**Kick-off: rail shuttle for welding lines**

Small contractors who weld vehicle bodies and large panels still move work between stations by forklift, and lose time and position. We will offer them a floor-mounted rail shuttle with three lifting carriages. Each takes the work from one station to the next, sets it down and returns empty beneath it. We expect to sell 12 shuttles a year.

- Line: four stations, 3,600 mm apart. Work rests 1,200 mm above the floor on stands with 40 mm pegs.
- Parts hang from the work's ends, from 1,100 mm either side of its middle, down to 850 mm. Empty carriages must pass under them.
- Load: 1,000 kg a carriage, evenly spread.
- Transfer and return within 60 s; main bearings good for 20,000 hours at that pace.
- Stopping within 2 mm along the track.
- In setting-up, any carriage runs alone while the others stand clear.
- Floor space: 16 m by 1 m, overhangs included. The floor is uneven by up to 20 mm.
- Delivery: pieces up to 7 m and 1,000 kg.
- Supply: 400 V three-phase, 10 kW at most.
- Indoors, with welding dust and spatter, inside the line's interlocked fence. Any stop button, or the line's two-channel 24 V stop loop, must halt all carriages, to performance level d of ISO 13849-1.
- The customer's fitters have hand tools and a press. They must be able to work safely under a raised load support.
- Works cost: below €90,000.

We have a general machine-building shop: turning, milling, welding, sheet work, sawing, grinding and painting. Our regular suppliers cover castings, forgings, gears, heat treatment, mouldings, extrusions, hydraulics, drives and controls.

The designer's answer:

**Getting under the work, then lifting it**

The heights come first. The work must rise clear of pegs that end at 1,240 mm, and an empty carriage must pass below 850. I set the pads' top at 772 when down and 1,372 when up. The line uses 530 of that 600 stroke and carries at 1,302, which is 62 above the pegs. A deck of 1,920 x 620 ends 960 from its middle, so the hanging parts, which start at 1,100, clear it.

Four screw columns would need the 390 stroke between the brief's limits plus about 200 of guide. Under a 100 mm deck at 850 they would reach down to 160 above the floor, and fill the space between the rails that drive and supply need. They also take twelve screws a shuttle. Hydraulics would put a power pack on each carriage and oil among the spatter. A single scissor stage needs one screw, so three in all, and the cost aim settles it.

The arms are 1,250 between end pins, and the pins are 300 apart in height when shut and 900 when open. That gives angles of 13.9 to 46 degrees. The lifted weight is 1,000 kg of work, about 165 of deck and half of about 127 of arms, or 12.05 kN. Shut, the screw's pull is 12.05 / tan 13.9° = 49 kN. Folding the scissor to 200 would make it 74 kN.

The motor gives 9.5 N m. Through a 12:1 gear unit and a 10 mm lead that is 9.5 x 12 x 0.95 x 0.9 x 2π / 0.01 = 61 kN, so 49 lies within its rating and 74 would not. At 27 mm/s on the nut the motor turns at 1,944 rpm of its 2,000. Driven back by the load, its brake sees 5.6 N m of its 20.

The screw, 50 x 10, lies level and draws the sliding feet toward the fixed ones. The load therefore pulls it, and it cannot buckle. It hangs in one self-aligning bearing unit at its driven end and in its nut; the front end is free. An error in the welded frame tilts the screw and puts no side load on the nut. The nut sits in a crosshead that rocks on the roller pins. Fully loaded both ways, the cubic mean pull over the working stroke is about 26 kN, at 56 turns a cycle. With 130 kN of rated capacity the thrust bearing reaches (130/26.3)³ million turns, or 30,000 h at 50 s a cycle. The nut, at 140 kN, lasts longer. A bronze safety nut takes over if the balls are lost, and a pinned collar stops an overrun before the rollers leave their channels.

The arms are 25 mm S355 plate, 120 deep at the centre and 76 at the ends. Shut, the more loaded arm takes 3.4 kN x 607 mm = 2.1 kN m across its 70 mm bush seat, which is 43 MPa, plus 20 from thrust. The foot pins stand out from the chassis wall: 25 kN x 19.5 mm gives 185 MPa in a 30 mm pin, so they are hardened 42CrMo4.

**Keeping a mesh on a welded track**

One bar linking three decks would save two travel drives, but no carriage could then run alone. So each has its own. Driving two wheels by friction leaves no margin when empty: 725 kg gives about 0.5 kN of grip at a coefficient of 0.15, and rolling and accelerating at 0.5 m/s² together take about the same. A slip also loses the position. I use a module 3 rack and a 20-tooth pinion.

A loaded carriage, 1,725 kg, needs 0.86 kN to accelerate and about 0.34 to roll. The drive gives 8.3 x 18 x 0.85 / 0.03 = 4.2 kN. That is more than three times enough, and is the price of one flange and shaft size for both motors. At 250 mm/s the motor turns at 1,430 rpm of 1,500.

Profiled linear rails would need 28 m of machined seat on 6 m weldments, which the cost aim rules out. Plain 125 mm wheels run on bright flat bar, 140 x 15. Cam followers grip both edges of the far rail only, so the welded gauge may vary, and shims behind their blocks set the pinion's depth. Four more followers under the rails stop tipping. The pinion pushes the carriage away from the rack, and the rear outer follower takes that, steadied by the front inner one.

The beams are 180 x 100 x 6 tube, deep enough for rack and conductor bar to lie between them above the ties. A front wheel brings 4.5 kN; midway between feet 1,200 apart the beam bends 0.06 mm. Two 6 m sections and one of 2.1 m suit stock lengths and the delivery limit. M24 studs level them.

At 3,600 pitch, 488 mm remain between one carriage's buffer and the next one's striker. A strut carries that buffer past the travel motor, so the motor is never hit. A laser sensor in the nose watches the gap.

**Power and stop signals without trailing cables**

Three cable chains would crowd the space between the rails. A four-pole conductor bar on the near beam's inner side feeds all three carriages through double collectors. Orders and stop signals go by radio. Each motor carries its own drive, which leaves a small box for the isolator, breaker, 24 V supply, controller and safety units. The cables to the rear run in two conduits under the spine, power apart from signals, and no cable crosses a joint. Lowering a full load through the whole working stroke returns about 5 kJ to a resistor behind the rear cross member.

**Making and building twelve a year**

No casting pattern pays at this volume. Track, chassis, arms and deck are welded from sawn sections and laser-cut plate. Welding moves holes, so pin holes are drilled, and bush seats honed, in line afterwards. Wheels, pins and bearing housings are turned; the pinion is hobbed and case-hardened. Motors, gear units, screws, racks, bearings and electrics are bought.

The track is spliced, levelled and anchored, then the racks are gauged from the far rail and dowelled. The chassis gets its wheels and goes onto the track, followed by guides and travel drive. Scissor and screw go in as one unit, then the lift drive, and last the deck. For service each carriage has two steel chocks, stowed outside its far side beam, which are screwed into the lower channels ahead of the rollers and hold the deck at about 1,278.

Until the chocks are in, the empty deck would hang on the lift motor's brake alone, so two props go in first, from beside the track. Each is cut from 25 mm plate and stands on a side beam under the deck's side tube, with its leg screwed to the beam's outer wall. At working height there is 769 of room, and the chocks hold the deck at 757. A prop of 763 therefore slips in with 6 to spare, and catches the deck 6 before it would reach the chocks. The isolator is locked first. The rest posts would stop a falling deck some 210 above the beam, but the limit vane would come down to 67 above the near beam, just ahead of the prop. The fitter therefore holds each prop by its leg, with both hands outside the beam's outer wall, clear of all that can fall. The props are stowed outside both side beams, on the same screws.

**Against the memo**

- Stations: met. A carriage has 4,866 mm of travel with the others at the ends, for 3,600 needed. At the last station only 30 mm remain before the buffer.
- Heights and hanging parts: met, 772 and 1,302 in work; deck ends at 960.
- Load: met by calculation, to be tested. Work on half the deck's length I would limit to half the rating, and on half its width to a third.
- Cycle: met. 28.8 s of travel and 20.7 of lifting, about 51 s with ramps.
- Life: met by calculation for the lift screw's thrust bearing and nut, 30,000 h or more, and for the wheels' 6206 bearings of 19.5 kN: one alone under a wheel's 4.5 kN would last (19.5/4.5)³ million turns, or 60,000 h at 18 turns a cycle; the wear of the pivots' bronze bushes is to be tested.
- Stopping within 2 mm: to be tested; the mesh has 0.3 of backlash.
- Running alone: met; each carriage has its own travel and lift drives, and the 4,866 mm above to itself.
- Floor space: met, 870 wide and about 14.4 m long. The rear carriage's strut can overhang the track by 300.
- Uneven floor: met by the studs, with 58 mm free below each levelling nut for the 20 needed. They stand outside the beams and bend; I estimate 87 N m, or 106 MPa at the core, still to be tested.
- Delivery: met, 6 m and about 0.7 t for a section or a carriage.
- Supply: met. Three lifts together take about 4.6 kW at the motor shafts and the 24 V supplies 0.4 at most, which leaves 5 of the 10 kW for losses, and a carriage never runs both motors at once.
- Dust and spatter: to be tested. The screw's cover ends short of the stretch that the nut runs on in work, which has only the nut's wipers to keep it clean, and needs a bellows if spatter gets past them; the gear units have lip seals.
- Stops: any button, the loop or a lost link takes torque off all six drives and drops their brakes. The level is to be validated.
- Fitters' tools: met but for a new rack. It needs its dowel holes reamed, so a hand reamer and oversize dowels to suit it must come in the box with each shuttle; they aren't in the model yet.
- Work under the deck: met by calculation, with the props set before anyone reaches in and the chocks after them. The empty deck and half the arms bring 2.2 kN on the two props; one alone would buckle at about 185.
- Cost: not costed; the works cost has to be summed against the €90,000 before release. One screw a lift, plain wheels, bar rails and cut-and-weld frames serve it.

The arms pass about 5 mm from the chassis walls. Only the line's fence guards that trap, so the shuttle may run only inside it. That goes for setting-up too: the fence's gate is in the stop loop, so opening it halts all carriages. A buyer who wants to set up from inside the fence needs a skirt round the scissors and an enabling switch, which aren't in the model yet.

design.py (build123d, millimetres) builds the pieces and their assembly, and ends with product, the parts list, where each made piece names the folder of its shop programs. Part 1 of 4:

FILE: design.py
"""Rail shuttle with three scissor lift carriages.

X runs along the track; "front" is +X and "far" is +Y. Places on a carriage count from the middle of its deck
and from the floor. Weldments are MAG fillet welded, then drilled in line where pins pass, then painted.
It runs inside the fence of its line, and so has no skirt round the scissors.
"""
import math

from build123d import *


# ---------------------------------------------------------------- threads and screws
PITCH = {4: 0.7, 5: 0.8, 6: 1, 8: 1.25, 10: 1.5, 12: 1.75, 16: 2, 24: 3}
CLEAR = {4: 4.5, 5: 5.5, 6: 6.6, 8: 9, 10: 11, 12: 14, 16: 18, 24: 26}
CAP_HEAD = {4: (7, 3), 5: (8.5, 4), 6: (10, 5), 8: (13, 6), 10: (16, 8)}  # diameter, key
BUTTON_HEAD = {5: (9.5, 2.75, 3), 6: (10.5, 3.3, 4)}  # diameter, height, key
HEXAGON = {12: (18, 7.5, 10.8), 16: (24, 10, 14.8), 24: (36, 15, 21.5)}  # across flats, head, nut
KEY_W, KEY_H, KEY_L, KEY_SUNK, KEYWAY_TOP = 8, 7, 28, 4, 15.8  # DIN 6885 on a 25 shaft
SHAFT_D = 25
BEARING_D, BEARING_BORE, BEARING_W, BEARING_RING = 62, 30, 16, 40  # 6206
DOWEL_D, JOINT_DOWEL_L, RACK_DOWEL_L = 10, 24, 35  # reamed through both pieces once rails and racks are set in line
LEAD_IN = 0.5

# ---------------------------------------------------------------- track
SHORT, LONG = 2100, 6000
TRACK_END = (SHORT + 2 * LONG) / 2
SECTIONS = [(-TRACK_END, SHORT), (SHORT - TRACK_END, LONG), (TRACK_END - LONG, LONG)]  # start, length
JOINTS = [start for start, _ in SECTIONS[1:]]
BEAM_Y = 240
BEAM_W, BEAM_H, BEAM_WALL = 100, 180, 6
RAIL_W, RAIL_T, RAIL_TOP = 140, 15, 300
BEAM_Z = RAIL_TOP - RAIL_T - BEAM_H / 2
BEAM_IN, BEAM_OUT, RAIL_IN = BEAM_Y - BEAM_W / 2, BEAM_Y + BEAM_W / 2, BEAM_Y - RAIL_W / 2
FOOT_PITCH, FOOT_END, FOOT_SHORT, FOOT_Y = 1200, 170, 840, 375
FEET = [[start + x for x in (FOOT_END, *(range(FOOT_PITCH, LONG, FOOT_PITCH) if length == LONG else [FOOT_SHORT]), length - FOOT_END)]
        for start, length in SECTIONS]
FOOT_W, FOOT_T, ANCHOR_AT = 120, 20, 40
BOSS_D, BOSS_H = 70, 60
LUG_W, LUG_H, LUG_T, LUG_L, LUG_Z = 120, 80, 12, 80, 160
STUD_D, STUD_L = 24, 180
CHANNEL_W, CHANNEL_H, CHANNEL_T = 100, 50, 8  # ties and roller channels
TIE_TOP = 170
MEMBER_W, MEMBER_WALL = 100, 8  # square tube of end and cross members
END_Z = 165
END_PLATE = (2 * BEAM_OUT, 120, 10)
END_SCREWS = (-140, 0, 140)
SPLICE = (280, 140, 20)
SPLICE_BOLTS = (40, 105)  # from the joint
SPLICE_DOWEL = (72, 40)  # from the joint, and above the bolts
JOINT_PLATE = (2 * FOOT_END + 80, 150, 10)
JOINT_BOLTS = [(sx * FOOT_END, sy * 45) for sx in (-1, 1) for sy in (-1, 1)]
JOINT_DOWELS = [(s * FOOT_END, 0) for s in (-1, 1)]
LEDGE_W, LEDGE_H, LEDGE_T, LEDGE_Z = 75, 50, 8, 190
LEDGES = [(max(start, MEMBER_W - TRACK_END), min(start + length, TRACK_END - MEMBER_W)) for start, length in SECTIONS]  # from, to
MODULE, PINION_TEETH, PRESSURE_ANGLE, BACKLASH = 3, 20, 20, 0.3
TOOTH = math.pi * MODULE
PINION_R = MODULE * PINION_TEETH / 2
RACK_TEETH, RACK_W, RACK_Y, RACK_HOLE_Y = 200, 29, 110, 16
RACK_L = RACK_TEETH * TOOTH
RACK_Z = LEDGE_Z + LEDGE_T
RACKS = [k * RACK_L for k in range(-3, 4)]
RACK_HOLES = [k * RACK_L / 15 for k in range(-7, 8)]
RACK_DOWELS = [s * (RACK_L / 2 - 30) for s in (-1, 1)]
BUFFER_D, BUFFER_H, BUFFER_STUD = 50, 40, 15
STOP_X, STOP_Y, STOP_Z, STOP_T = 6690, 68, 250, 25
BRACE = (200, 105, 12)
BAR_L, BAR_W, BAR_H, BAR_Z, BAR_OFF = 4000, 22, 58, 210, 8  # conductor bar, and its gap to the beam
BAR_JOINT_L, BAR_CAP_L, BAR_PLUG = 20, 30, (4, 20, 8)  # a pole's plug: diameter, length, height in the bar
PLUG_SPRING = 0.1
BARS = [JOINTS[0] - 250 + BAR_L / 2 + k * (BAR_L + BAR_JOINT_L) for k in range(3)]  # the end cap stays 80 short of the end member
HANGER_PITCH, HANGER_EAR = 1000, BAR_H / 2 + 12  # its screw below the bar's middle
POLES, GROOVE = (-21, -7, 7, 21), (7, 10)  # L1, L2, L3, PE; width and depth
FEED_L, FEED_W, FEED_GRIP = 140, 60, 23
FEED_X = BARS[0] - BAR_L / 2 - FEED_L / 2
FEED_HOLES = (-40, 40)
TRACK_EARTH = (FEED_X - FEED_L, 195)  # x, z
RADIO_BASE, RADIO_EARS, RADIO_X = (120, 80, 50), (-70, 70), FEED_X - 100  # outside the far beam
FLAG = (60, 74, 8)  # home flag
HOME_Y = -50

# ---------------------------------------------------------------- chassis
SPACING = 4000
PARKED = [1680 + k * SPACING for k in (-1, 0, 1)]
STATION_PITCH = 3600  # each carriage shuttles between two of the line's four stations
STATIONS = [PARKED[-1] + k * STATION_PITCH for k in range(-3, 1)]
SIDE_IN, SIDE_OUT, SIDE_LOW, SIDE_TOP, SIDE_T = 220, 310, 310, 435, 8
SIDE_Y, SIDE_W = (SIDE_IN + SIDE_OUT) / 2, SIDE_OUT - SIDE_IN
SIDE_BACK = {-1: -1120, 1: -1430}  # the far beam reaches past the plate of the travel drive
SIDE_FRONT = 990
SIDE_RIB, SIDE_RIB_Z = (10, 25), 332  # flats along the near beam
REAR_RIB, FRONT_RIB = (-1100, 840), (420, 550)  # start, length
CAP = (100, 136, 12)
CAP_LOW = RAIL_TOP + 3  # the end caps push what lies on the rail ahead of the wheels
CROSS_X = (-830, 935)
CROSS_Z = SIDE_TOP - MEMBER_W / 2
BED = SIDE_TOP - MEMBER_W  # top of the spine
SPINE_T, SPINE_HALF, WING_X = 15, 70, (-580, -360)
CONDUIT, CONDUIT_X, CONDUIT_Y = (40, 30, 3), (-540, 720), 22
CONDUIT_Z = BED - SPINE_T - CONDUIT[1] / 2
WHEEL_D, WHEEL_W, WHEEL_X = 125, 60, (-1040, 920)
WHEEL_Z = RAIL_TOP + WHEEL_D / 2
SPACER_D, SPACER_BORE, SPACER_PLAY = 38, SHAFT_D + 0.05, 0.5
SPIGOT_D, SPIGOT_L = BEARING_BORE + 0.01, BEARING_W + 4  # of a wheel spacer
AXLE_D, AXLE_TAIL, AXLE_SLOT = SHAFT_D - 0.02, 12, 5
KEEPER = (70, 28, 6)  # DIN 15058
KEEPER_HOLES, KEEPER_SLOT = (-20, 20), (-0.25, KEEPER[2] + 0.25)
KEEPER_RISE = KEEPER[1] / 2 - AXLE_SLOT + 0.2  # its middle above the pin's top
GUIDE_X = (-700, 822)  # guide blocks
GUIDE_L, GUIDE_W, GUIDE_H, GUIDE_Z = 110, 90, 44, 326
GUIDE_BOLTS, GUIDE_GRIP, SHIM_T = (-43, 43), 33, 3
GUIDE_Y = SIDE_IN - SHIM_T
FOLLOWER_D, FOLLOWER_W, FOLLOWER_STUD, FOLLOWER_SHANK = 35, 18, 32, 15  # KR 35
GUIDE_PLAY = 0.1  # side rollers run on both bare edges of the far rail, a bright bar of h11, so the gauge is free
FOLLOWER_Y = RAIL_IN - FOLLOWER_D / 2 - GUIDE_PLAY - GUIDE_Y
OUTER_GUIDE_Y, OUTER_GUIDE_W = SIDE_OUT + SHIM_T, 35
OUTER_FOLLOWER_Y = RAIL_IN + RAIL_W + FOLLOWER_D / 2 + GUIDE_PLAY - OUTER_GUIDE_Y
FOLLOWER_Z = RAIL_TOP - RAIL_T - FOLLOWER_D / 2 - 0.5 - GUIDE_Z
FOLLOWER_X = (-18, 32)  # side roller, anti-lift roller
LEG_X, LEG_Y, LEG_DROP = 10, RAIL_IN - 4 - GUIDE_Y, 78  # the leg runs 4 clear of the rail
STOP_LUG = (64, 90, 25)
STRUT_D, STRUT_Y, STRUT_Z, STRUT_L, STRIKER_L = 40, 285, 350, 488, 140
NOSE = (250, SIDE_W, 64, 3)
RANGER, RANGER_HOLES = (60, 30, 45), (-18, 18)  # distance sensor
RANGER_X = NOSE[0] - 40
NOSE_HOLE = (60, 26, 12)  # x, height, diameter
SENSOR_W, SENSOR_H, SENSOR_EARS, SENSOR_BASE = 40, 55, (-27, 27), 5
CLIP_X, CLIP_Z, CLIP_RISE = {-1: (650, 420, 240), 1: (-1030, -1380)}, {-1: 330, 1: 364}, 8  # cable clips on the inner cheeks
SPINE_CLIP, HOME_LANE = (850, -47), -110
LOW_SENSOR, HOME_X = (120, -252), -1060
HIGH_SENSOR = (297, 400)  # its head is turned to face the near roller, which comes within 11 at the top
RESISTOR, RESISTOR_EARS, RESISTOR_FOOT = (300, 60, 30), (-160, 160), 3  # in the open, behind the rear cross member

# ---------------------------------------------------------------- scissor and deck
ARM, ARM_T, ARM_MID_R, ARM_END_R = 625, 25, 60, 38
PIVOT_X, PIVOT_Z = -500, 400
RISE, RISE_SHUT, RISE_OPEN = 830, 300, 900  # between lower and upper pivots
SPAN, SPAN_SHUT, SPAN_OPEN = (math.sqrt((2 * ARM) ** 2 - h ** 2) for h in (RISE, RISE_SHUT, RISE_OPEN))
ANGLE, ANGLE_SHUT = (math.degrees(math.asin(h / (2 * ARM))) for h in (RISE, RISE_SHUT))
SLIDE_X, TOP_Z = PIVOT_X + SPAN, PIVOT_Z + RISE
CENTRE_X, CENTRE_Z = PIVOT_X + SPAN / 2, PIVOT_Z + RISE / 2
RIM_T, END_PLAY = 5, 0.5  # flange of a bush, and the play beside it
RIM_GAP = RIM_T + END_PLAY
FINGER_GAP = ARM_T + RIM_GAP  # bridged by the centre boss and its bush
OUTER_Y = SIDE_IN - RIM_GAP - ARM_T  # inner faces of the arms
INNER_Y = OUTER_Y - FINGER_GAP - ARM_T
PIN_D, PIN_SEAT, PIN_RIM, PIN_PLAY, BUSH_FIT = 30, 36, 50, 0.05, 0.04
# Shut and loaded, 25 kN a side cross 30 between the centre bushes: 35 MPa in the shaft, and 0.03 of tilt along a bush.
CENTRE_D, CENTRE_SEAT, CENTRE_RIM, CENTRE_PLAY = 60, 70, 80, 0.08
PIN_HEAD_D, PIN_HEAD_T, PIN_TAIL = 42, 18, 7  # the heads run 1 from the lower channels' webs, and take side loads
CLIPS = {PIN_D: (28.6, 1.5, 38), CENTRE_D: (57, 2, 71)}  # DIN 471: groove, thickness, outside
TUBE_D, TUBE_WALL, TUBE_AT = 76.1, 8, 350
HUB_D, HUB_WALL = 88.9, 12.5  # centre tube and bosses
VANE, VANE_GAP = (50, 57, 4), 12  # on the near outer arm, over the lower limit sensor when shut
RACE_STOCK, RACE_W, RACE_WEB = 12, 80, 11  # roller channels: wall as rolled; inside width and web as milled
ROLLER_PLAY = 1
ROLLER_D = RACE_W - ROLLER_PLAY
CHANNEL_X, CHANNEL_L, LOW_CHANNEL_H = 345, 460, 55  # as long as the mill takes in one set-up
CHANNEL_Z = PIVOT_Z + ROLLER_PLAY / 2
LOW_ROLLER_Y, TOP_ROLLER_Y = (y + ARM_T + RIM_GAP for y in (INNER_Y, OUTER_Y))
ROLLER_PIN_L, SET_SCREW_Y, SET_SCREW_SUNK = 110, 100, 24
CHOCK, CHOCK_HOLES = (400, 50, 40), (-100, 100)
CHOCK_X, CHOCK_Z = (-160, 300), 360  # stowed outside the far beam
DECK_L, DECK_W, DECK_T = 1920, 620, 6
DECK_TOP = TOP_Z + 60
FRAME_W, FRAME_H, FRAME_WALL = 40, 80, 4
FRAME_Z, FRAME_IN = DECK_TOP - DECK_T - FRAME_H / 2, DECK_W / 2 - FRAME_W
RIBS = ((FRAME_W - DECK_L) / 2, -720, -15, 170, (DECK_L - FRAME_W) / 2)
DECK_LUG_T, DECK_LUG_H, DECK_LUG_R = 12, 55, 35
DECK_LUG_Y = (INNER_Y - RIM_GAP - DECK_LUG_T, INNER_Y + ARM_T + RIM_GAP)
DECK_SLOT = (-405, 16, 310)  # x, width, length
PAD_W, PAD_T = 120, 12
CROSS_PAD, CROSS_PAD_X = (220, DECK_W - 20), -530
LONG_PAD, LONG_PAD_X = (450, PAD_W), 580
SHORT_PAD, SHORT_PAD_X = (PAD_W, PAD_W), (-885, -15, 885)
PAD_Y = (CROSS_PAD[1] - PAD_W) / 2
POST_X, POST_Y, REST_L = (-530, 845), 250, 80
POST_TOP = TOP_Z - ROLLER_PLAY / 2 - CHANNEL_W / 2 - (RISE - RISE_SHUT)
POST_L = POST_TOP - BUFFER_H - SIDE_TOP
PROP_L, PROP_T, PROP_LEG = FRAME_Z - FRAME_H / 2 - SIDE_TOP - 6, 25, 80  # 6 short of the room under the deck at working height
PROP_DROPS = (25, 60)  # screws of a prop's leg, below the top of the side beam
PROP_X, PROP_Z, PROP_FOOT = (65, 465), SIDE_TOP - PROP_DROPS[0], 600  # stowed; the thread at the first x also serves in use

# ---------------------------------------------------------------- drives
FLANGE, FLANGE_T, PILOT_D, MOTOR_PCD, MOTOR_SHAFT = 130, 12, 110, 145, (22, 50)  # 130 servo flange
AMP, AMP_AT = (120, 65, 170), 100  # the drive on each motor's far side, and its place behind the flange
PLUG_Y, PLUG_OFF, PLUG_L = FLANGE / 2 + 26, 25, 20
TRAVEL_MOTOR_L, LIFT_MOTOR_L = 375, 270
TRAVEL_RATIO = 18
COLLAR, CLAMP_AT, ADAPTER = (56, 6, 22), (-8, 19, 13), FLANGE + 6  # clamping hub and its screw
DRIVE_X, DRIVE_Y, DRIVE_Z = -1135, RACK_Y - PINION_R, 320
DRIVE_PLATE_X, DRIVE_PLATE_T = (-1280, -990), 15
DRIVE_BOLTS = [(sx * 80, sy * 80) for sx in (-1, 1) for sy in (-1, 1)]
TRAVEL_AXIS, TRAVEL_FLANGE, NECK_D, GEAR_FOOT_T = 60, -370, 70, 14
PINION_W, PINION_Z = 30, RACK_Z + 1
SPLINES, SPLINE_BORE, SPLINE_D, SPLINE_W, SPLINE_R = 6, 26, 32, 6, 0.5  # ISO 14, 6 x 26 x 32: 43 MPa on the flanks at the peak force
END_WASHER = (40, 4)
GUARD, GUARD_GAP = (110, 90, 64, 3), 3  # round the pinion, and clear of the rack
LIFT_GEAR_X, LIFT_GEAR_L, LIFT_ADAPTER = -385, 155, 40
LIFT_STAGES = ((37.5, 112.5), (22, 88))  # pitch diameters of pinion and wheel, 3:1 and 4:1
LAY_AXIS = sum(LIFT_STAGES[0]) / 2
LIFT_AXIS = LAY_AXIS + sum(LIFT_STAGES[1]) / 2
LIFT_BOLTS = [(x, s * 98) for x in (-130, -25) for s in (-1, 1)]
SCREW_H = PIVOT_Z - BED
SCREW_D, LEAD = 50, 10
SAFETY_D, SAFETY_L, SAFETY_FLANGE_T = 70, 60, 13
NUT_D, NUT_L, NUT_FLANGE, NUT_FLANGE_T, NUT_PCD = 75, 120, 110, 16, 93  # DIN 69051
HEAD_L, HEAD_H, HEAD_HALF, FLANGE_THREAD = 70, 110, INNER_Y - RIM_GAP, 18  # crosshead
STOP_COLLAR_L, CROSS_PIN_D, OVERRUN = 30, 12, 6  # the nut meets the collar this far past the buffers
STOP_COLLAR_X = round(PIVOT_X + SPAN_OPEN + HEAD_L / 2 - NUT_L - OVERRUN - STOP_COLLAR_L / 2)
COUPLING_X, COUPLING_D, COUPLING_L, COUPLING_HUB = -375, 65, 90, 35
HUB_SCREWS = (15, COUPLING_L - 15)
# The load pulls the screw. It hangs in one self-aligning bearing unit at the driven end and in its nut, and its front end is free:
# an error of the welded frame tilts it (1.6 mrad a millimetre at most), and puts no side load on the nut.
THRUST_X, THRUST_BEAM, NOTCH = -140, (90, 50), 56  # the beam's rear face; its height and thickness; the screw's way
THREAD_X = (THRUST_X + 60, 850)
JOURNAL_D, SEAL = 40, (42, 55, 7)
THRUST_D, THRUST_BORE, THRUST_W, THRUST_RING = 105, 45, 46, (100, 15)  # 53409 on its seat U409, and its shaft washer
SPHERE_AT = 29  # centre of that seat behind the shaft washer; the support bearing stands there
SUPPORT_D, SUPPORT_W, SUPPORT_RING, SUPPORT_RACE, SUPPORT_PLAY = 80, 23, 53, 72, 0.2  # 2208
HOUSING_D, HOUSING_L, HOUSING_FLOOR, HOUSING_BORE = 126, 85, 25, 48
HOUSING_BOLTS, HOUSING_HOLE, WASHER = [(s * 42, z) for s in (-1, 1) for z in (-30, 10)], 11, (16, 8.4, 1.6)
LID_T, LID_SPIGOT, LID_BORE, LID_PCD = 32, 5, 70, 116
SLEEVE_D, SLEEVE_T, SLEEVE_HUB, SLEEVE_BORE = 78, 12, 50, JOURNAL_D + 0.02  # thrust sleeve
SLEEVE_L = SPHERE_AT - SUPPORT_W / 2
SLEEVE_X = THRUST_X - HOUSING_FLOOR - THRUST_W
LOCK_X, LOCK_NUT = SLEEVE_X - SLEEVE_L - SUPPORT_W, (62, 14)
NIPPLE_AT, NIPPLE_STUD = HOUSING_FLOOR + 28, 5
COVER_X, COVER_TOP, COVER_T, COVER_HOLE = (-383, 312), 467, 2, 7.5
PILLAR_W, PILLAR_Y, BUMPER = 25, 56, 20
PILLAR_X = PIVOT_X + SPAN_OPEN - HEAD_L / 2 - BUMPER - PILLAR_W / 2
PILLARS = [(x, s * PILLAR_Y) for x in (COUPLING_X + COUPLING_L / 2, PILLAR_X) for s in (-1, 1)]

# ---------------------------------------------------------------- control box
BOX_X, BOX_Y = 1008, 120
BOX_D, BOX_W, BOX_H, BOX_T, BOX_FLOOR, BOX_LIP = 185, 270, 316, 2, 6, 26
BOX_Z = BED + BOX_FLOOR
BOX_BOLTS = [(x, y) for x in (30, 172) for y in (-118, 30)]  # driven from below, between the rails
ENTRY_X, ENTRY, ENTRY_SCREWS = 127, (50, 182), (-100, 100)
DOOR_SCREWS = [(s * (BOX_W / 2 - 16), z) for s in (-1, 1) for z in (40, BOX_H - 40)]
VENT, VENT_PITCH, VENT_Z = (90, 4), (100, 10), (45, 130, 250)  # three bands of slots in the door
PANEL = (210, 276, 4)
PANEL_Z, STANDOFF_L = 168, 10
PANEL_X = STANDOFF_L + PANEL[2]
PANEL_SCREWS = [(sy * 96, PANEL_Z + sz * 129) for sy in (-1, 1) for sz in (-1, 1)]
DIN_L, DIN_Z, DIN_SCREWS = 208, (85, 215), (-80, 80)  # two EN 60715 rails, 35 x 7.5
MODULES = {"Circuit breaker": (-77, DIN_Z[0], 54, 84, 70), "Terminal block": (26, DIN_Z[0], 148, 60, 50),
           "Power supply": (-84, DIN_Z[1], 40, 125, 115), "Controller": (-20, DIN_Z[1], 60, 100, 75),
           "Safety relay": (25, DIN_Z[1], 22.5, 100, 115), "Safety radio": (62, DIN_Z[1], 45, 100, 115)}  # y, z, width, height, depth
PANEL_EARTH, CHASSIS_EARTH, EARTH_T = (0, 38), (148, -122), 0.8  # paint is masked off under the lock washers
BARREL_OFF, BARREL_H = {4: 9, 6: 13}, 9  # of an earth lug, by its screw
CLINCH_D, STANDOFF_D, BUTTON_HOLE = 6.4, 7.1, 22.5  # the last to IEC 60947-5-1
BUTTON_AT, ISOLATOR_AT, AERIALS_AT = (100, 230), (105, 126), [(35, 140), (35, 230)]  # on the far wall
WALL_HOLES = [BUTTON_AT, *AERIALS_AT, ISOLATOR_AT]
ISOLATOR, ISOLATOR_NECK = (45, 45, 55), 12

SIDES = (-1, 1)
BASE = (Align.CENTER, Align.CENTER, Align.MIN)
HUNG = (Align.CENTER, Align.CENTER, Align.MAX)
UP, DOWN, AHEAD, BACK = Rot(0, 0, 0), Rot(180, 0, 0), Rot(0, 90, 0), Rot(0, -90, 0)
OUT = {-1: Rot(90, 0, 0), 1: Rot(-90, 0, 0)}  # turns Z toward that side


# ================================================================ features
def facing(point, normal):
    """The plane through a point of a face, looking out of the metal."""
    return Plane(origin=point, z_dir=normal)


def circle_of(pcd):
    """Four places on a pitch circle, at 45 degrees."""
    r = pcd / 2 * math.cos(math.radians(45))
    return [(sx * r, sy * r) for sx in SIDES for sy in SIDES]


def blind_thread(d, depth):
    """A blind tapped hole, its core drilled three pitches deeper."""
    Hole(d / 2, depth)
    Hole((d - PITCH[d]) / 2, depth + 3 * PITCH[d])


def sink(d, depth):
    """A round hole that starts at the face."""
    Cylinder(d / 2, depth, align=HUNG, mode=Mode.SUBTRACT)


def block(x, y, z, mode=Mode.ADD):
    """A box between two values on each axis."""
    with Locations((sum(x) / 2, sum(y) / 2, sum(z) / 2)):
        Box(abs(x[1] - x[0]), abs(y[1] - y[0]), abs(z[1] - z[0]), mode=mode)


def rounds(steps, plane=Plane.XY, mode=Mode.ADD):
    """Cylinders (diameter, from, to) along a plane's normal."""
    for d, start, end in steps:
        with Locations(plane.offset(start)):
            Cylinder(d / 2, end - start, align=BASE, mode=mode)


def rims(part, d, *heights):
    """The circular edges of that diameter at those heights."""
    return [e for e in part.edges().filter_by(GeomType.CIRCLE)
            if abs(2 * e.radius - d) < 1e-3 and any(abs(e.arc_center.Z - z) < 1e-3 for z in heights)]


def pin_holes(part, d, places, t):
    """Holes through a plate of that thickness, with a lead-in on both faces."""
    with Locations(*places):
        Hole(d / 2)
    chamfer(rims(part, d, 0, t), LEAD_IN)


def key_seat(z):
    """The seat of a parallel key on the +X side of a shaft along Z."""
    with BuildSketch(Plane.YZ.offset(SHAFT_D / 2 - KEY_SUNK)) as seat:
        with Locations((0, z)):
            SlotOverall(KEY_L, KEY_W, rotation=90)
    extrude(seat.sketch, KEY_H, mode=Mode.SUBTRACT)


def tube_section(plane, w, h, wall):
    with BuildSketch(plane) as section:
        RectangleRounded(w, h, 2 * wall)
        RectangleRounded(w - 2 * wall, h - 2 * wall, wall, mode=Mode.SUBTRACT)
    return section.sketch


def channel_section(h=CHANNEL_H, inside=CHANNEL_W - 2 * CHANNEL_T, web=CHANNEL_T):
    with BuildSketch(Plane.YZ) as section:
        Rectangle(CHANNEL_W, h, align=(Align.CENTER, Align.MIN))
        with Locations((0, web)):
            Rectangle(inside, h, align=(Align.CENTER, Align.MIN), mode=Mode.SUBTRACT)
    return section.sketch


def angle_section(w, h, t):
    with BuildSketch(Plane.YZ) as section:
        Polygon((0, 0), (w, 0), (w, t), (t, t), (t, h), (0, h), align=None)
    return section.sketch


def hood_section(w, h, t):
    """Sheet bent to a U that is open below, its top at z = 0; the inside radius is one thickness."""
    with BuildSketch(Plane.YZ) as section:
        with Locations((0, -h)):
            RectangleRounded(w, 2 * h, 2 * t)
            RectangleRounded(w - 2 * t, 2 * (h - t), t, mode=Mode.SUBTRACT)
            Rectangle(w, h, align=(Align.CENTER, Align.MAX), mode=Mode.SUBTRACT)
    return section.sketch


def plate(length, width, t, corner, d=0, holes=()):
    with BuildPart() as p:
        with BuildSketch():
            RectangleRounded(length, width, corner)
        extrude(amount=t)
        if holes:
            with Locations(*holes):
                Hole(d / 2)
    return p.part


def box_tube(w, h, wall, length):
    with BuildPart() as p:
        extrude(tube_section(Plane.YZ, w, h, wall), length / 2, both=True)
    return p.part


def ring(d, bore, length, edge=0):
    with BuildPart() as p:
        Cylinder(d / 2, length, align=BASE)
        Hole(bore / 2)
        if edge:
            chamfer(p.edges().filter_by(GeomType.CIRCLE), edge)
    return p.part


# ================================================================ track pieces
def within(section, places):
    """Those places along the track that lie on a section, counted from its start."""
    start, length = SECTIONS[section]
    return [x - start for x in places if start < x < start + length]


SPLICE_X = [joint + s * x for joint in JOINTS for s in SIDES for x in SPLICE_BOLTS]
SPLICE_DOWEL_X = [joint + s * SPLICE_DOWEL[0] for joint in JOINTS for s in SIDES]
FEED_SCREW_X = [FEED_X + x for x in FEED_HOLES]
HANGER_X = [JOINTS[0] + x for x in range(HANGER_PITCH // 2, 2 * LONG, HANGER_PITCH)]
RADIO_SCREW_X = [RADIO_X + x for x in RADIO_EARS]
RACK_DOWEL_X = [rack + x for rack in RACKS for x in RACK_DOWELS]
RACK_SCREW_X = [rack + x for rack in RACKS for x in RACK_HOLES]


def beam(section, side):
    """Splice and dowel holes in the outer wall; the near beams carry the conductor bar on their inner wall."""
    with BuildPart() as p:
        extrude(tube_section(Plane.YZ, BEAM_W, BEAM_H, BEAM_WALL), SECTIONS[section][1])
        with Locations(*[facing((x, side * BEAM_W / 2, 0), (0, side, 0)) for x in within(section, SPLICE_X)]):
            sink(CLEAR[16], BEAM_WALL)
        with Locations(*[facing((x, side * BEAM_W / 2, SPLICE_DOWEL[1]), (0, side, 0)) for x in within(section, SPLICE_DOWEL_X)]):
            sink(DOWEL_D, BEAM_WALL)
        if side > 0 and within(section, RADIO_SCREW_X):
            with Locations(*[facing((x, BEAM_W / 2, 0), (0, 1, 0)) for x in within(section, RADIO_SCREW_X)]):
                sink(6, BEAM_WALL)
        if side < 0:
            rows = ((FEED_SCREW_X, BAR_Z), (HANGER_X, BAR_Z - HANGER_EAR), (TRACK_EARTH[:1], TRACK_EARTH[1]))
            with Locations(*[facing((x, BEAM_W / 2, z - BEAM_Z), (0, 1, 0)) for places, z in rows for x in within(section, places)]):
                sink(6, BEAM_WALL)
    return p.part


def make_rear_near_beam():
    return beam(0, -1)


def make_rear_far_beam():
    return beam(0, 1)


def make_middle_near_beam():
    return beam(1, -1)


def make_middle_far_beam():
    return beam(1, 1)


def make_front_near_beam():
    return beam(2, -1)


def make_front_far_beam():
    return beam(2, 1)


def rail(length):
    with BuildPart() as p:
        with BuildSketch(Plane.YZ):
            Rectangle(RAIL_W, RAIL_T)
        extrude(amount=length)
    return p.part


def make_short_rail():
    return rail(SHORT)


def make_long_rail():
    return rail(LONG)


def ledge(section):
    """The angle that carries the rack. It lies turned about Z, so its holes count from the front end."""
    back, front = LEDGES[section]
    with BuildPart() as p:
        extrude(angle_section(LEDGE_W, LEDGE_H, LEDGE_T), front - back)
        for d, places in ((8, RACK_SCREW_X), (DOWEL_D, RACK_DOWEL_X)):
            with Locations(*[(front - x, BEAM_IN - RACK_Y - RACK_HOLE_Y, LEDGE_T) for x in places if back < x < front]):
                sink(d, LEDGE_T)
    return p.part


def make_rear_ledge():
    return ledge(0)


def make_middle_ledge():
    return ledge(1)


def make_front_ledge():
    return ledge(2)


def make_tie():
    with BuildPart() as p:
        extrude(channel_section(), BEAM_IN, both=True)
    return p.part


def make_joint_tie():
    with BuildPart() as p:
        extrude(channel_section(), BEAM_IN, both=True)
        with Locations(*[(y, 0) for _, y in JOINT_BOLTS[:2]]):
            Hole(CLEAR[12] / 2)
        Hole(DOWEL_D / 2)
    return p.part


def make_end_member():
    with BuildPart() as p:
        extrude(tube_section(Plane.YZ, MEMBER_W, MEMBER_W, MEMBER_WALL), BEAM_IN, both=True)
        with Locations(*[facing((x, -MEMBER_W / 2, 0), (0, -1, 0)) for x in END_SCREWS]):
            sink(8, MEMBER_WALL)
    return p.part


def make_end_plate():
    return plate(*END_PLATE, 10, CLEAR[8], [(x, 0) for x in END_SCREWS])


def dowelled(part, places):
    with BuildPart() as p:
        add(part)
        with Locations(*places):
            Hole(DOWEL_D / 2)
    return p.part


def make_splice_plate():
    bolts = [(s * x, 0) for s in SIDES for x in SPLICE_BOLTS]
    return dowelled(plate(*SPLICE, 10, 16, bolts), [(s * SPLICE_DOWEL[0], SPLICE_DOWEL[1]) for s in SIDES])


def make_joint_plate():
    return dowelled(plate(*JOINT_PLATE, 10, CLEAR[12], JOINT_BOLTS), JOINT_DOWELS)


def make_foot_lug():
    with BuildPart() as p:
        extrude(angle_section(LUG_W, LUG_H, LUG_T), LUG_L / 2, both=True)
        with Locations((0, FOOT_Y - BEAM_OUT)):
            Hole(CLEAR[STUD_D] / 2)
    return p.part


def make_foot_plate():
    """Two holes for the site's M12 floor anchors."""
    return plate(FOOT_W, FOOT_W, FOOT_T, 5, CLEAR[12], [(s * ANCHOR_AT, s * ANCHOR_AT) for s in SIDES])


def make_foot_boss():
    return ring(BOSS_D, STUD_D, BOSS_H)


def make_end_stop():
    """Welded to the far beam under the ledge; the origin is the buffer's thread."""
    r = BUFFER_D / 2 + 5
    wall, under, low = BEAM_IN - STOP_Y, LEDGE_Z - STOP_Z, TIE_TOP - CHANNEL_H - STOP_Z
    edge = wall - LEDGE_W
    with BuildPart() as p:
        with BuildSketch():
            Polygon((-r, r), (-r, under), (r, low), (wall, low), (wall, under), (edge, under), (edge, 0), (r, r), align=None)
        extrude(amount=STOP_T)
        Hole(5)
    return p.part


def make_stop_brace():
    """Leads the buffer's 16 kN from the end stop into the last tie."""
    length, h, t = BRACE
    with BuildPart() as p:
        with BuildSketch():
            Polygon((0, 0), (length, 0), (length, t), (0, h), align=None)
        extrude(amount=t)
    return p.part


def make_home_flag():
    return plate(*FLAG, 2)


def make_rack():
    """Module 3, 29 x 29; the pitch line is the X axis, and both ends lie in the middle of a gap.

    Each length is gauged from the far rail's edge, joined to the last with a companion rack, screwed down and dowelled.
    """
    lean = math.tan(math.radians(PRESSURE_ANGLE))
    tip, root = TOOTH / 4 - MODULE * lean, TOOTH / 4 + 1.25 * MODULE * lean
    flank = ((-root, 1.25 * MODULE), (-tip, -MODULE), (tip, -MODULE), (root, 1.25 * MODULE))
    teeth = [((k + 0.5) * TOOTH - RACK_L / 2 + x, y) for k in range(RACK_TEETH) for x, y in flank]
    with BuildPart() as p:
        with BuildSketch():
            Polygon((-RACK_L / 2, RACK_W - MODULE), (-RACK_L / 2, 1.25 * MODULE), *teeth,
                    (RACK_L / 2, 1.25 * MODULE), (RACK_L / 2, RACK_W - MODULE), align=None)
        extrude(amount=RACK_W)
        with Locations(*[(x, RACK_HOLE_Y, RACK_W) for x in RACK_HOLES]):
            CounterBoreHole(5, 7.5, 9)
        with Locations(*[(x, RACK_HOLE_Y) for x in RACK_DOWELS]):
            Hole(DOWEL_D / 2)
    return p.part


def bar_length(length):
    """A length of the conductor bar's section."""
    Box(length, BAR_H, BAR_W, align=BASE)
    with Locations(*[(0, y, BAR_W) for y in POLES]):
        Box(length, *GROOVE, align=HUNG, mode=Mode.SUBTRACT)


def bar_plugs(x, way, mode=Mode.ADD):
    """A sprung plug on each pole of the face at x, or the sockets for them."""
    d, length, z = BAR_PLUG
    size = (d, 0, length + 1) if mode == Mode.SUBTRACT else (d + PLUG_SPRING, 0, length)
    for y in POLES:
        rounds([size], facing((x, y, z), (way, 0, 0)), mode)


def make_conductor_bar():
    """Its four copper poles lie in the floors of the grooves, out of a finger's reach; drawn as one solid"""
    with BuildPart() as p:
        bar_length(BAR_L)
        for s in SIDES:
            bar_plugs(s * BAR_L / 2, -s, Mode.SUBTRACT)
    return p.part


def make_bar_connector():
    """Four sprung copper plugs in an insulating body carry the poles from one length to the next."""
    with BuildPart() as p:
        bar_length(BAR_JOINT_L)
        for s in SIDES:
            bar_plugs(s * BAR_JOINT_L / 2, s)
    return p.part


def make_bar_end_cap():
    with BuildPart() as p:
        block((0, BAR_CAP_L), (-BAR_H / 2, BAR_H / 2), (0, BAR_W))
        fillet(p.edges().filter_by(Axis.Z).group_by(Axis.X)[-1], 6)
        bar_plugs(0, -1)
    return p.part


def make_bar_hanger():
    """Slid onto the bar, which stays free to grow in it away from the feed box: 16 for 20 K."""
    half, top = BAR_H / 2 + 0.2, BAR_OFF + BAR_W + 0.2
    with BuildPart() as p:
        Box(30, BAR_H + 6, top + 2.5, align=BASE)
        block((-15, 15), (0, HANGER_EAR + 9), (0, BAR_OFF / 2))
        block((-15, 15), (-half, half), (BAR_OFF, top), Mode.SUBTRACT)
        block((-15, 15), (2 - half, half - 2), (top, top + 3), Mode.SUBTRACT)
        with Locations((0, HANGER_EAR)):
            Hole(CLEAR[6] / 2)
    return p.part


def make_feed_box():
    """End feed and fixed point of the conductor bar. The site's cable rises from the floor through its M25 gland to the terminals."""
    top = FEED_W - BAR_OFF
    gland = facing((0, BAR_H / 2, top - FEED_W / 2), (0, 1, 0))
    with BuildPart() as p:
        block((-FEED_L / 2, FEED_L / 2), (-BAR_H / 2, BAR_H / 2), (-BAR_OFF, top))
        fillet(p.edges().filter_by(Axis.X).group_by(Axis.Z)[-1], 6)
        with Locations(*[(x, 0, top) for x in FEED_HOLES]):
            CounterBoreHole(3.75, 6, FEED_W - FEED_GRIP)
        bar_plugs(FEED_L / 2, 1)
        with BuildSketch(gland):
            RegularPolygon(15, 6, major_radius=False)
        extrude(amount=22)
        rounds([(26, 22, 30)], gland)
        rounds([(17, 0, 30)], gland, Mode.SUBTRACT)
    return p.part


def make_safety_radio_base():
    """The fixed end of the stop circuit. Its M12 socket takes 24 V and both channels of the line's stop loop, in and out."""
    with BuildPart() as p:
        Box(*RADIO_BASE, align=BASE)
        fillet(p.edges().filter_by(Axis.Z), 6)
        Box(2 * RADIO_EARS[1] + 20, 30, BAR_OFF / 2, align=BASE)
        rounds([(12, 0, 14)], facing((0, RADIO_BASE[1] / 2, RADIO_BASE[2] / 2), (0, 1, 0)))
        with Locations(*[(x, 0) for x in RADIO_EARS]):
            Hole(3.5)
    return p.part


def buffer(d, h, thread, stud):
    with BuildPart() as p:
        Cylinder(d / 2, h, align=BASE)
        fillet(rims(p, d, h), d / 6)
        Cylinder(thread / 2, stud, align=HUNG)
    return p.part


def make_buffer():
    return buffer(BUFFER_D, BUFFER_H, 10, BUFFER_STUD)


def make_lift_buffer():
    return buffer(BUMPER, BUMPER, 6, 10)


# ================================================================ chassis pieces
def cheek(side, inner):
    """One wall of a side beam, drawn as it stands, from its lower edge."""
    threads = [(x + bolt, GUIDE_Z) for x in GUIDE_X for bolt in GUIDE_BOLTS] if inner or side > 0 else []
    if not inner:
        threads += [(x + hole, WHEEL_Z + SHAFT_D / 2 + KEEPER_RISE) for x in WHEEL_X for hole in KEEPER_HOLES]
        threads += [(PIVOT_X + hole, PIVOT_Z - PIN_D / 2 - KEEPER_RISE) for hole in KEEPER_HOLES]
        threads += [*[(x, PROP_Z) for x in PROP_X], (PROP_X[0], SIDE_TOP - PROP_DROPS[1])]
        if side > 0:
            threads += [(x + hole, CHOCK_Z) for x in CHOCK_X for hole in CHOCK_HOLES]
    holes = {8: threads}
    if inner and side < 0:
        holes[5] = [(HIGH_SENSOR[0] + x, HIGH_SENSOR[1]) for x in SENSOR_EARS]
    with BuildPart() as p:
        with BuildSketch():
            with Locations((SIDE_BACK[side], 0)):
                Rectangle(SIDE_FRONT - SIDE_BACK[side], SIDE_TOP - SIDE_T - SIDE_LOW, align=Align.MIN)
        extrude(amount=SIDE_T)
        for d, places in holes.items():
            with Locations(*[(x, z - SIDE_LOW) for x, z in places]):
                Hole(d / 2)
        pin_holes(p, SHAFT_D, [(x, WHEEL_Z - SIDE_LOW) for x in WHEEL_X], SIDE_T)
        pin_holes(p, PIN_D, [(PIVOT_X, PIVOT_Z - SIDE_LOW)], SIDE_T)
    return p.part


def make_near_inner_cheek():
    return cheek(-1, True)


def make_near_outer_cheek():
    return cheek(-1, False)


def make_far_inner_cheek():
    return cheek(1, True)


def make_far_outer_cheek():
    return cheek(1, False)


def top_strip(side):
    with BuildPart() as p:
        with BuildSketch():
            with Locations((SIDE_BACK[side], 0)):
                Rectangle(SIDE_FRONT - SIDE_BACK[side], SIDE_W, align=(Align.MIN, Align.CENTER))
        extrude(amount=SIDE_T)
        with Locations(*[(x, side * (POST_Y - SIDE_Y)) for x in POST_X]):
            Hole(CLEAR[10] / 2)
        if side < 0:
            with Locations(*[(LOW_SENSOR[0] + x, LOW_SENSOR[1] + SIDE_Y) for x in SENSOR_EARS]):
                Hole(2.5)
    return p.part


def make_near_top_strip():
    return top_strip(-1)


def make_far_top_strip():
    return top_strip(1)


def side_rib(length):
    with BuildPart() as p:
        with BuildSketch(Plane.YZ):
            Rectangle(*SIDE_RIB)
        extrude(amount=length)
    return p.part


def make_rear_side_rib():
    return side_rib(REAR_RIB[1])


def make_front_side_rib():
    return side_rib(FRONT_RIB[1])


def make_end_cap():
    return plate(*CAP, 4)


def make_cross_member():
    with BuildPart() as p:
        extrude(tube_section(Plane.YZ, MEMBER_W, MEMBER_W, MEMBER_WALL), SIDE_IN, both=True)
        with Locations(*[facing((x, MEMBER_W / 2, 0), (0, 1, 0)) for x in RESISTOR_EARS]):
            sink(5, MEMBER_WALL)
    return p.part


def make_service_chock():
    """For work under the deck its two screws fix it in a lower channel, between the roller and the front cross member."""
    with BuildPart() as p:
        Box(*CHOCK)
        with Locations(*[(x, 0) for x in CHOCK_HOLES]):
            Hole(CLEAR[8] / 2)
    return p.part


def make_deck_prop():
    """Set before the chocks: it stands on a side beam under the deck's side tube, its leg screwed to the outer cheek.

    Drawn as it is stowed, with its head to the rear; the origin is the corner that sits on the beam's edge, relieved for the weld.
    """
    with BuildPart() as p:
        with BuildSketch():
            Polygon((-PROP_L, FRAME_W), (-PROP_L, 0), (-60 - PROP_T, 0), (-60, -PROP_T), (PROP_LEG, -PROP_T), (PROP_LEG, 0),
                    (0, 0), (0, FRAME_W), align=None)
            Circle(5, mode=Mode.SUBTRACT)
        extrude(amount=PROP_T)
        with Locations(*[(x - PROP_FOOT, FRAME_W / 2) for x in PROP_X]):
            Hole(CLEAR[8] / 2)
        with Locations(*[facing((x, -PROP_T, PROP_T / 2), (0, -1, 0)) for x in PROP_DROPS]):
            sink(CLEAR[8], PROP_T)
    return p.part


def make_spine():
    """Bed of the lift drive, with wings to both side beams and the shelf of the control box."""
    neck, front = CROSS_X[1] - 30, BOX_X + BOX_D
    near, far = BOX_Y - BOX_W / 2, BOX_Y + BOX_W / 2
    with BuildPart() as p:
        with BuildSketch():
            Polygon((WING_X[0], -SIDE_IN), (WING_X[1], -SIDE_IN), (WING_X[1], -2 * SPINE_HALF), (WING_X[1] + SPINE_HALF, -SPINE_HALF),
                    (CROSS_X[1] + 30, -SPINE_HALF), (CROSS_X[1] + 30, near), (front, near), (front, far), (BOX_X, far),
                    (BOX_X, SIDE_IN - 20), (neck, SIDE_IN - 20), (neck, SPINE_HALF), (WING_X[1] + SPINE_HALF, SPINE_HALF),
                    (WING_X[1], 2 * SPINE_HALF), (WING_X[1], SIDE_IN), (WING_X[0], SIDE_IN), align=None)
            with Locations((BOX_X + ENTRY_X, BOX_Y)):
                RectangleRounded(ENTRY[0] + 14, ENTRY[1] + 34, 8, mode=Mode.SUBTRACT)
        extrude(amount=SPINE_T)
        with Locations(*[(LIFT_GEAR_X + x, y) for x, y in LIFT_BOLTS]):
            Hole(5)
        with Locations(*PILLARS):
            Hole(CLEAR[8] / 2)
        with Locations(*[(BOX_X + x, BOX_Y + y) for x, y in BOX_BOLTS]):
            Hole(3.5)
        with Locations((BOX_X + CHASSIS_EARTH[0], BOX_Y + CHASSIS_EARTH[1])):
            Hole(2)
    return p.part


def make_drive_plate():
    """Carries the travel gear unit, whose neck is piloted in the bore; the origin is the pinion's axis."""
    back, front = (x - DRIVE_X for x in DRIVE_PLATE_X)
    near, far = -SIDE_IN - DRIVE_Y, SIDE_IN - DRIVE_Y
    with BuildPart() as p:
        with BuildSketch():
            Polygon((back, far), (back, -110), (SIDE_BACK[-1] - DRIVE_X + 10, near), (front, near), (front, far), align=None)
        extrude(amount=DRIVE_PLATE_T)
        Hole(NECK_D / 2)
        chamfer(rims(p, NECK_D, DRIVE_PLATE_T), 1)
        with Locations(*DRIVE_BOLTS):
            Hole(5)
        with Locations(*[(HOME_X - DRIVE_X + x, HOME_Y - DRIVE_Y) for x in SENSOR_EARS]):
            Hole(2.5)
    return p.part


def make_pinion_guard():
    length, w, h, t = GUARD
    with BuildPart() as p:
        extrude(hood_section(w, h, t), length)
    return p.part


def make_stop_lug():
    return plate(*STOP_LUG, 2)


def make_thrust_beam():
    """Passes the screw's pull to the spine, and its moment to both side beams: 32 MPa of torsion at 49 kN.

    The origin is the screw's axis. The play of its holes lets the bearing unit be set in line with nut and gear unit.
    """
    h, t = THRUST_BEAM
    with BuildPart() as p:
        block((-SIDE_IN, SIDE_IN), (-SCREW_H, h - SCREW_H), (0, t))
        block((-NOTCH / 2, NOTCH / 2), (-NOTCH / 2, h), (0, t), Mode.SUBTRACT)
        with Locations(*HOUSING_BOLTS):
            Hole(HOUSING_HOLE / 2)
    return p.part


def make_braking_resistor():
    """Takes 5 kJ from each loaded lowering, 100 W in the mean; the cross member is its heat sink."""
    length, w, h = RESISTOR
    with BuildPart() as p:
        Box(*RESISTOR, align=BASE)
        with Locations(*[(0, s * y, h) for s in SIDES for y in (14, 22)]):
            Box(length, 4, 4, align=HUNG, mode=Mode.SUBTRACT)
        Box(2 * RESISTOR_EARS[1] + 15, w - 20, RESISTOR_FOOT, align=BASE)
        rounds([(16, h, h + PLUG_L)], Plane((-PLUG_Y, 0, 0)))
        with Locations(*[(x, 0) for x in RESISTOR_EARS]):
            Hole(3.25)
    return p.part


def make_conduit():
    return box_tube(*CONDUIT, CONDUIT_X[1] - CONDUIT_X[0])


def make_conduit_bush():
    w, h, wall = CONDUIT
    with BuildPart() as p:
        for grow, depth in ((wall, 2), (0, -10)):
            with BuildSketch(Plane.YZ):
                RectangleRounded(w - 2 * (wall - grow), h - 2 * (wall - grow), wall + grow)
            extrude(amount=depth)
        with BuildSketch(Plane.YZ):
            RectangleRounded(w - 2 * wall - 1.6, h - 2 * wall - 1.6, wall - 0.8)
        extrude(amount=10, both=True, mode=Mode.SUBTRACT)
    return p.part


COLLECTOR_Y, COLLECTOR_HOLES = -115, (-16, 16)
COLLECTOR, COLLECTOR_PIVOT, COLLECTOR_ARM = (70, 58, 24), 25, 90
HANGER = (60, BED - BAR_Z + 20, 10)


def make_collector_hanger():
    return plate(*HANGER, 2, 7, [(x, 20 - HANGER[1] / 2) for x in COLLECTOR_HOLES])


def make_collector():
    """Base of the double collector, with a pivot for each arm."""
    t = COLLECTOR[2]
    with BuildPart() as p:
        Box(*COLLECTOR, align=BASE)
        fillet(p.edges().filter_by(Axis.Z), 5)
        for s in SIDES:
            rounds([(8, t, t + 9), (14, t + 9, t + 11)], Plane((s * COLLECTOR_PIVOT, 0, 0)))
        with Locations(*[facing((x, 0, 0), (0, 0, -1)) for x in COLLECTOR_HOLES]):
            sink(6, 22)
    return p.part


def make_collector_arm():
    """Sprung parallel links let its four shoes follow the bar by 10 up, down, in and out; drawn at rest as one link"""
    t, floor = COLLECTOR[2], BEAM_IN - BAR_OFF - BAR_W + GROOVE[1] + COLLECTOR_Y
    with BuildPart() as p:
        with BuildSketch(Plane.XY.offset(t)):
            with Locations((COLLECTOR_ARM / 2, 0)):
                SlotCenterToCenter(COLLECTOR_ARM, 18)
            with Locations((COLLECTOR_ARM, 0)):
                RectangleRounded(64, 52, 4)
            Circle(4, mode=Mode.SUBTRACT)
        extrude(amount=9)
        with BuildSketch(Plane.XY.offset(floor)):
            with Locations(*[(COLLECTOR_ARM, y) for y in POLES]):
                SlotOverall(60, 5)
        extrude(amount=t + 1 - floor)
    return p.part


def make_cover_pillar():
    """Holds the cover; the front pair also holds the buffers that the crosshead meets at the top of the lift."""
    h = COVER_TOP - BED
    with BuildPart() as p:
        Box(PILLAR_W, PILLAR_W, h, align=BASE)
        with Locations((0, 0, h)):
            blind_thread(6, 12)
        with Locations(facing((0, 0, 0), (0, 0, -1))):
            blind_thread(8, 18)
        with Locations(facing((PILLAR_W / 2, 0, SCREW_H), (1, 0, 0))):
            blind_thread(6, 12)
    return p.part


def round_bar(length, tapped_ends):
    with BuildPart() as p:
        Cylinder(STRUT_D / 2, length, align=BASE)
        for end in (facing((0, 0, length), (0, 0, 1)), facing((0, 0, 0), (0, 0, -1)))[:tapped_ends]:
            with Locations(end):
                blind_thread(10, 20)
    return p.part


def make_buffer_strut():
    return round_bar(STRUT_L, 1)


def make_striker():
    return round_bar(STRIKER_L, 0)


def make_rest_post():
    return round_bar(POST_L, 2)


def make_nose():
    length, w, h, t = NOSE
    with BuildPart() as p:
        extrude(hood_section(w, h, t), length)
        with Locations(*[(RANGER_X + x, 0) for x in RANGER_HOLES]):
            sink(CLEAR[5], t)
        with Locations(facing((NOSE_HOLE[0], w / 2, NOSE_HOLE[1] - h), (0, 1, 0))):
            sink(NOSE_HOLE[2], t)
    return p.part


def make_grommet():
    with BuildPart() as p:
        rounds([(14, -NOSE[3] - 2, -NOSE[3]), (NOSE_HOLE[2], -NOSE[3], 0), (16, 0, 2)])
        Hole(4)
    return p.part


def make_distance_sensor():
    with BuildPart() as p:
        Box(*RANGER, align=HUNG)
        fillet(p.edges().filter_by(Axis.Z), 3)
        rounds([(20, 0, 3)], facing((RANGER[0] / 2, 0, -25), (1, 0, 0)))
        rounds([(12, 0, 15)], facing((-RANGER[0] / 2, 0, -35), (-1, 0, 0)))
        with Locations(*[(x, 0) for x in RANGER_HOLES]):
            sink(5, 15)
    return p.part


def make_proximity_sensor():
    """40 x 40 block with two ears and an M12 plug."""
    with BuildPart() as p:
        Box(SENSOR_W, SENSOR_W, SENSOR_H, align=BASE)
        chamfer(p.edges().group_by(Axis.Z)[-1], 3)
        Box(2 * SENSOR_EARS[1] + 14, 20, SENSOR_BASE, align=BASE)
        rounds([(12, 0, 12)], facing((0, SENSOR_W / 2, 20), (0, 1, 0)))
        with Locations(*[(x, 0) for x in SENSOR_EARS]):
            Hole(CLEAR[5] / 2)
    return p.part


WHEEL_BORE, WHEEL_SEAT = BEARING_D - 6, BEARING_D - 0.02  # tight, as the outer rings turn


def make_wheel():
    with BuildPart() as p:
        Cylinder(WHEEL_D / 2, WHEEL_W, align=BASE)
        Hole(WHEEL_BORE / 2)
        rounds([(WHEEL_SEAT, 0, BEARING_W), (WHEEL_SEAT, WHEEL_W - BEARING_W, WHEEL_W)], mode=Mode.SUBTRACT)
        chamfer(rims(p, WHEEL_D, 0, WHEEL_W), 2)
        chamfer(rims(p, WHEEL_SEAT, 0, WHEEL_W), LEAD_IN)
    return p.part


def kept_pin(d, grip):
    """A keeper lies in the slot at z = 0, and holds the pin against sliding and turning."""
    with BuildPart() as p:
        rounds([(d, -grip, AXLE_TAIL)])
        chamfer(p.edges().filter_by(GeomType.CIRCLE), 1)
        block((-d, d), (d / 2 - AXLE_SLOT, d), KEEPER_SLOT, Mode.SUBTRACT)
    return p.part


def make_wheel_axle():
    return kept_pin(AXLE_D, SIDE_W)


SPACER_L = (SIDE_W - 2 * SIDE_T - WHEEL_W) / 2 - SPACER_PLAY
BEARING_SPACER = (SPACER_D, BEARING_BORE + 0.3)

def make_wheel_spacer():
    """Pressed into its bearing, where it also centres the bearing spacer: the wheel goes into the beam as one part."""
    with BuildPart() as p:
        rounds([(SPACER_D, -SPACER_L, 0), (SPIGOT_D, 0, SPIGOT_L)])
        Hole(SPACER_BORE / 2)
        chamfer(rims(p, SPIGOT_D, SPIGOT_L) + rims(p, SPACER_BORE, -SPACER_L, SPIGOT_L), LEAD_IN)
    return p.part


def make_bearing_spacer():
    return ring(*BEARING_SPACER, WHEEL_W - 2 * BEARING_W)


def make_keeper():
    return plate(*KEEPER, 3, CLEAR[8], [(x, 0) for x in KEEPER_HOLES])


def make_guide_block():
    """Bolted over its shim, at y = 0, to the inner cheek. The leg holds the anti-lift roller; a side roller hangs under the far ones."""
    with BuildPart() as p:
        block((-GUIDE_L / 2, GUIDE_L / 2), (-GUIDE_W, 0), (-GUIDE_H / 2, GUIDE_H / 2))
        block((LEG_X, GUIDE_L / 2), (-GUIDE_W, LEG_Y), (-LEG_DROP, 0))
        with Locations(*[facing((x, -GUIDE_W, 0), (0, -1, 0)) for x in GUIDE_BOLTS]):
            CounterBoreHole(CLEAR[8] / 2, 7.5, GUIDE_W - GUIDE_GRIP)
        with Locations(facing((FOLLOWER_X[0], FOLLOWER_Y, -GUIDE_H / 2), (0, 0, -1))):
            sink(16, FOLLOWER_STUD + 4)  # reamed for the shank, then M16 x 1.5 with thread lock
            sink(14.5, GUIDE_H)
        with Locations(facing((FOLLOWER_X[1], LEG_Y, FOLLOWER_Z), (0, 1, 0))):
            Hole(8)
    return p.part


def make_outer_guide_block():
    """Bolted over its shim, at y = 0, to the far outer cheek; its side roller runs on the rail's outer edge."""
    with BuildPart() as p:
        block((-GUIDE_L / 2, GUIDE_L / 2), (0, OUTER_GUIDE_W), (-GUIDE_H / 2, GUIDE_H / 2))
        with Locations(*[facing((x, 0, 0), (0, -1, 0)) for x in GUIDE_BOLTS]):
            Hole(CLEAR[8] / 2)
        with Locations(facing((FOLLOWER_X[0], OUTER_FOLLOWER_Y, -GUIDE_H / 2), (0, 0, -1))):
            sink(16, FOLLOWER_STUD + 4)
            sink(14.5, GUIDE_H)
    return p.part


def make_guide_shim():
    """Chosen at assembly: the inner ones set the pinion's depth in the rack, the outer ones the side rollers' play."""
    return plate(GUIDE_L, GUIDE_H, SHIM_T, 2, CLEAR[8], [(x, 0) for x in GUIDE_BOLTS])


def make_follower_stud():
    with BuildPart() as p:
        rounds([(16, -FOLLOWER_STUD, 0), (27, 0, 2), (20, 2, FOLLOWER_W - 1), (27, FOLLOWER_W - 1, FOLLOWER_W + 1)])
        with BuildSketch(Plane.XY.offset(FOLLOWER_W + 1)):
            RegularPolygon(4, 6, major_radius=False)
        extrude(amount=-6, mode=Mode.SUBTRACT)
    return p.part


def make_follower_ring():
    with BuildPart() as p:
        rounds([(FOLLOWER_D, 1, FOLLOWER_W + 1)])
        rounds([(27.4, 0, 2.05), (20.05, 0, FOLLOWER_W), (27.4, FOLLOWER_W - 1.05, FOLLOWER_W + 1)], mode=Mode.SUBTRACT)
    return p.part


# ================================================================ scissor pieces
def make_arm():
    """Deepest at the centre pivot, where it bends most. The three bush seats are finished in line after welding."""
    lean = math.asin((ARM_MID_R - ARM_END_R) / ARM)
    mid = (ARM_MID_R * math.sin(lean), ARM_MID_R * math.cos(lean))
    end = (ARM + ARM_END_R * math.sin(lean), ARM_END_R * math.cos(lean))
    with BuildPart() as p:
        with BuildSketch():
            with BuildLine():
                for s in SIDES:
                    ThreePointArc((-mid[0], s * mid[1]), (0, s * ARM_MID_R), (mid[0], s * mid[1]))
                    ThreePointArc((s * end[0], -end[1]), (s * (ARM + ARM_END_R), 0), (s * end[0], end[1]))
                    Line((s * mid[0], mid[1]), (s * end[0], end[1]))
                    Line((s * mid[0], -mid[1]), (s * end[0], -end[1]))
            make_face()
        extrude(amount=ARM_T, dir=(0, 0, 1))
        pin_holes(p, PIN_SEAT, [(-ARM, 0), (ARM, 0)], ARM_T)
        Hole(CENTRE_SEAT / 2)
        chamfer(rims(p, CENTRE_SEAT, ARM_T), LEAD_IN)
    return p.part


def make_limit_vane():
    return plate(*VANE, 2)


def make_inner_tube():
    return ring(TUBE_D, TUBE_D - 2 * TUBE_WALL, 2 * INNER_Y)


def make_outer_tube():
    return ring(TUBE_D, TUBE_D - 2 * TUBE_WALL, 2 * OUTER_Y)


def make_centre_tube():
    return ring(HUB_D, HUB_D - 2 * HUB_WALL, 2 * INNER_Y)


def make_centre_boss():
    """Welded outside an inner arm, it brings that arm's centre bush up to the outer arm."""
    with BuildPart() as p:
        Cylinder(HUB_D / 2, ARM_T, align=BASE)
        Hole(CENTRE_SEAT / 2)
        chamfer(rims(p, CENTRE_SEAT, ARM_T), 1)
    return p.part


def flanged_bush(bore, seat, rim):
    """Pressed in up to its flange, which takes the side thrust; the bore is drawn as it is once fitted."""
    with BuildPart() as p:
        rounds([(seat + BUSH_FIT, 0, ARM_T), (rim, ARM_T, ARM_T + RIM_T)])
        Hole(bore / 2)
        chamfer(rims(p, seat + BUSH_FIT, 0) + rims(p, bore, 0, ARM_T + RIM_T), LEAD_IN)
    return p.part


def make_pivot_bush():
    return flanged_bush(PIN_D, PIN_SEAT, PIN_RIM)


def make_centre_bush():
    return flanged_bush(CENTRE_D, CENTRE_SEAT, CENTRE_RIM)


def make_arm_roller():
    return ring(ROLLER_D, PIN_SEAT, ARM_T, 1)


def pin(d, start, end, grooves, head=False, play=PIN_PLAY):
    """A ground pin along Z; grooves are (diameter, from, to), and a head lies below the start."""
    with BuildPart() as p:
        rounds([(d - play, start, end)])
        chamfer(rims(p, d - play, *([end] if head else [start, end])), 1)
        if head:
            rounds([(PIN_HEAD_D, start - PIN_HEAD_T, start)])
            chamfer(rims(p, PIN_HEAD_D, start - PIN_HEAD_T), 1)
        for root, low, high in grooves:
            rounds([(d, low, high)], mode=Mode.SUBTRACT)
            rounds([(root, low, high)])
    return p.part


def clip_groove(d, grip, side=1):
    """The groove of a circlip that closes a stack of that length."""
    root, t, _ = CLIPS[d]
    return (root, *sorted((side * (grip + END_PLAY), side * (grip + END_PLAY + t + 0.1))))
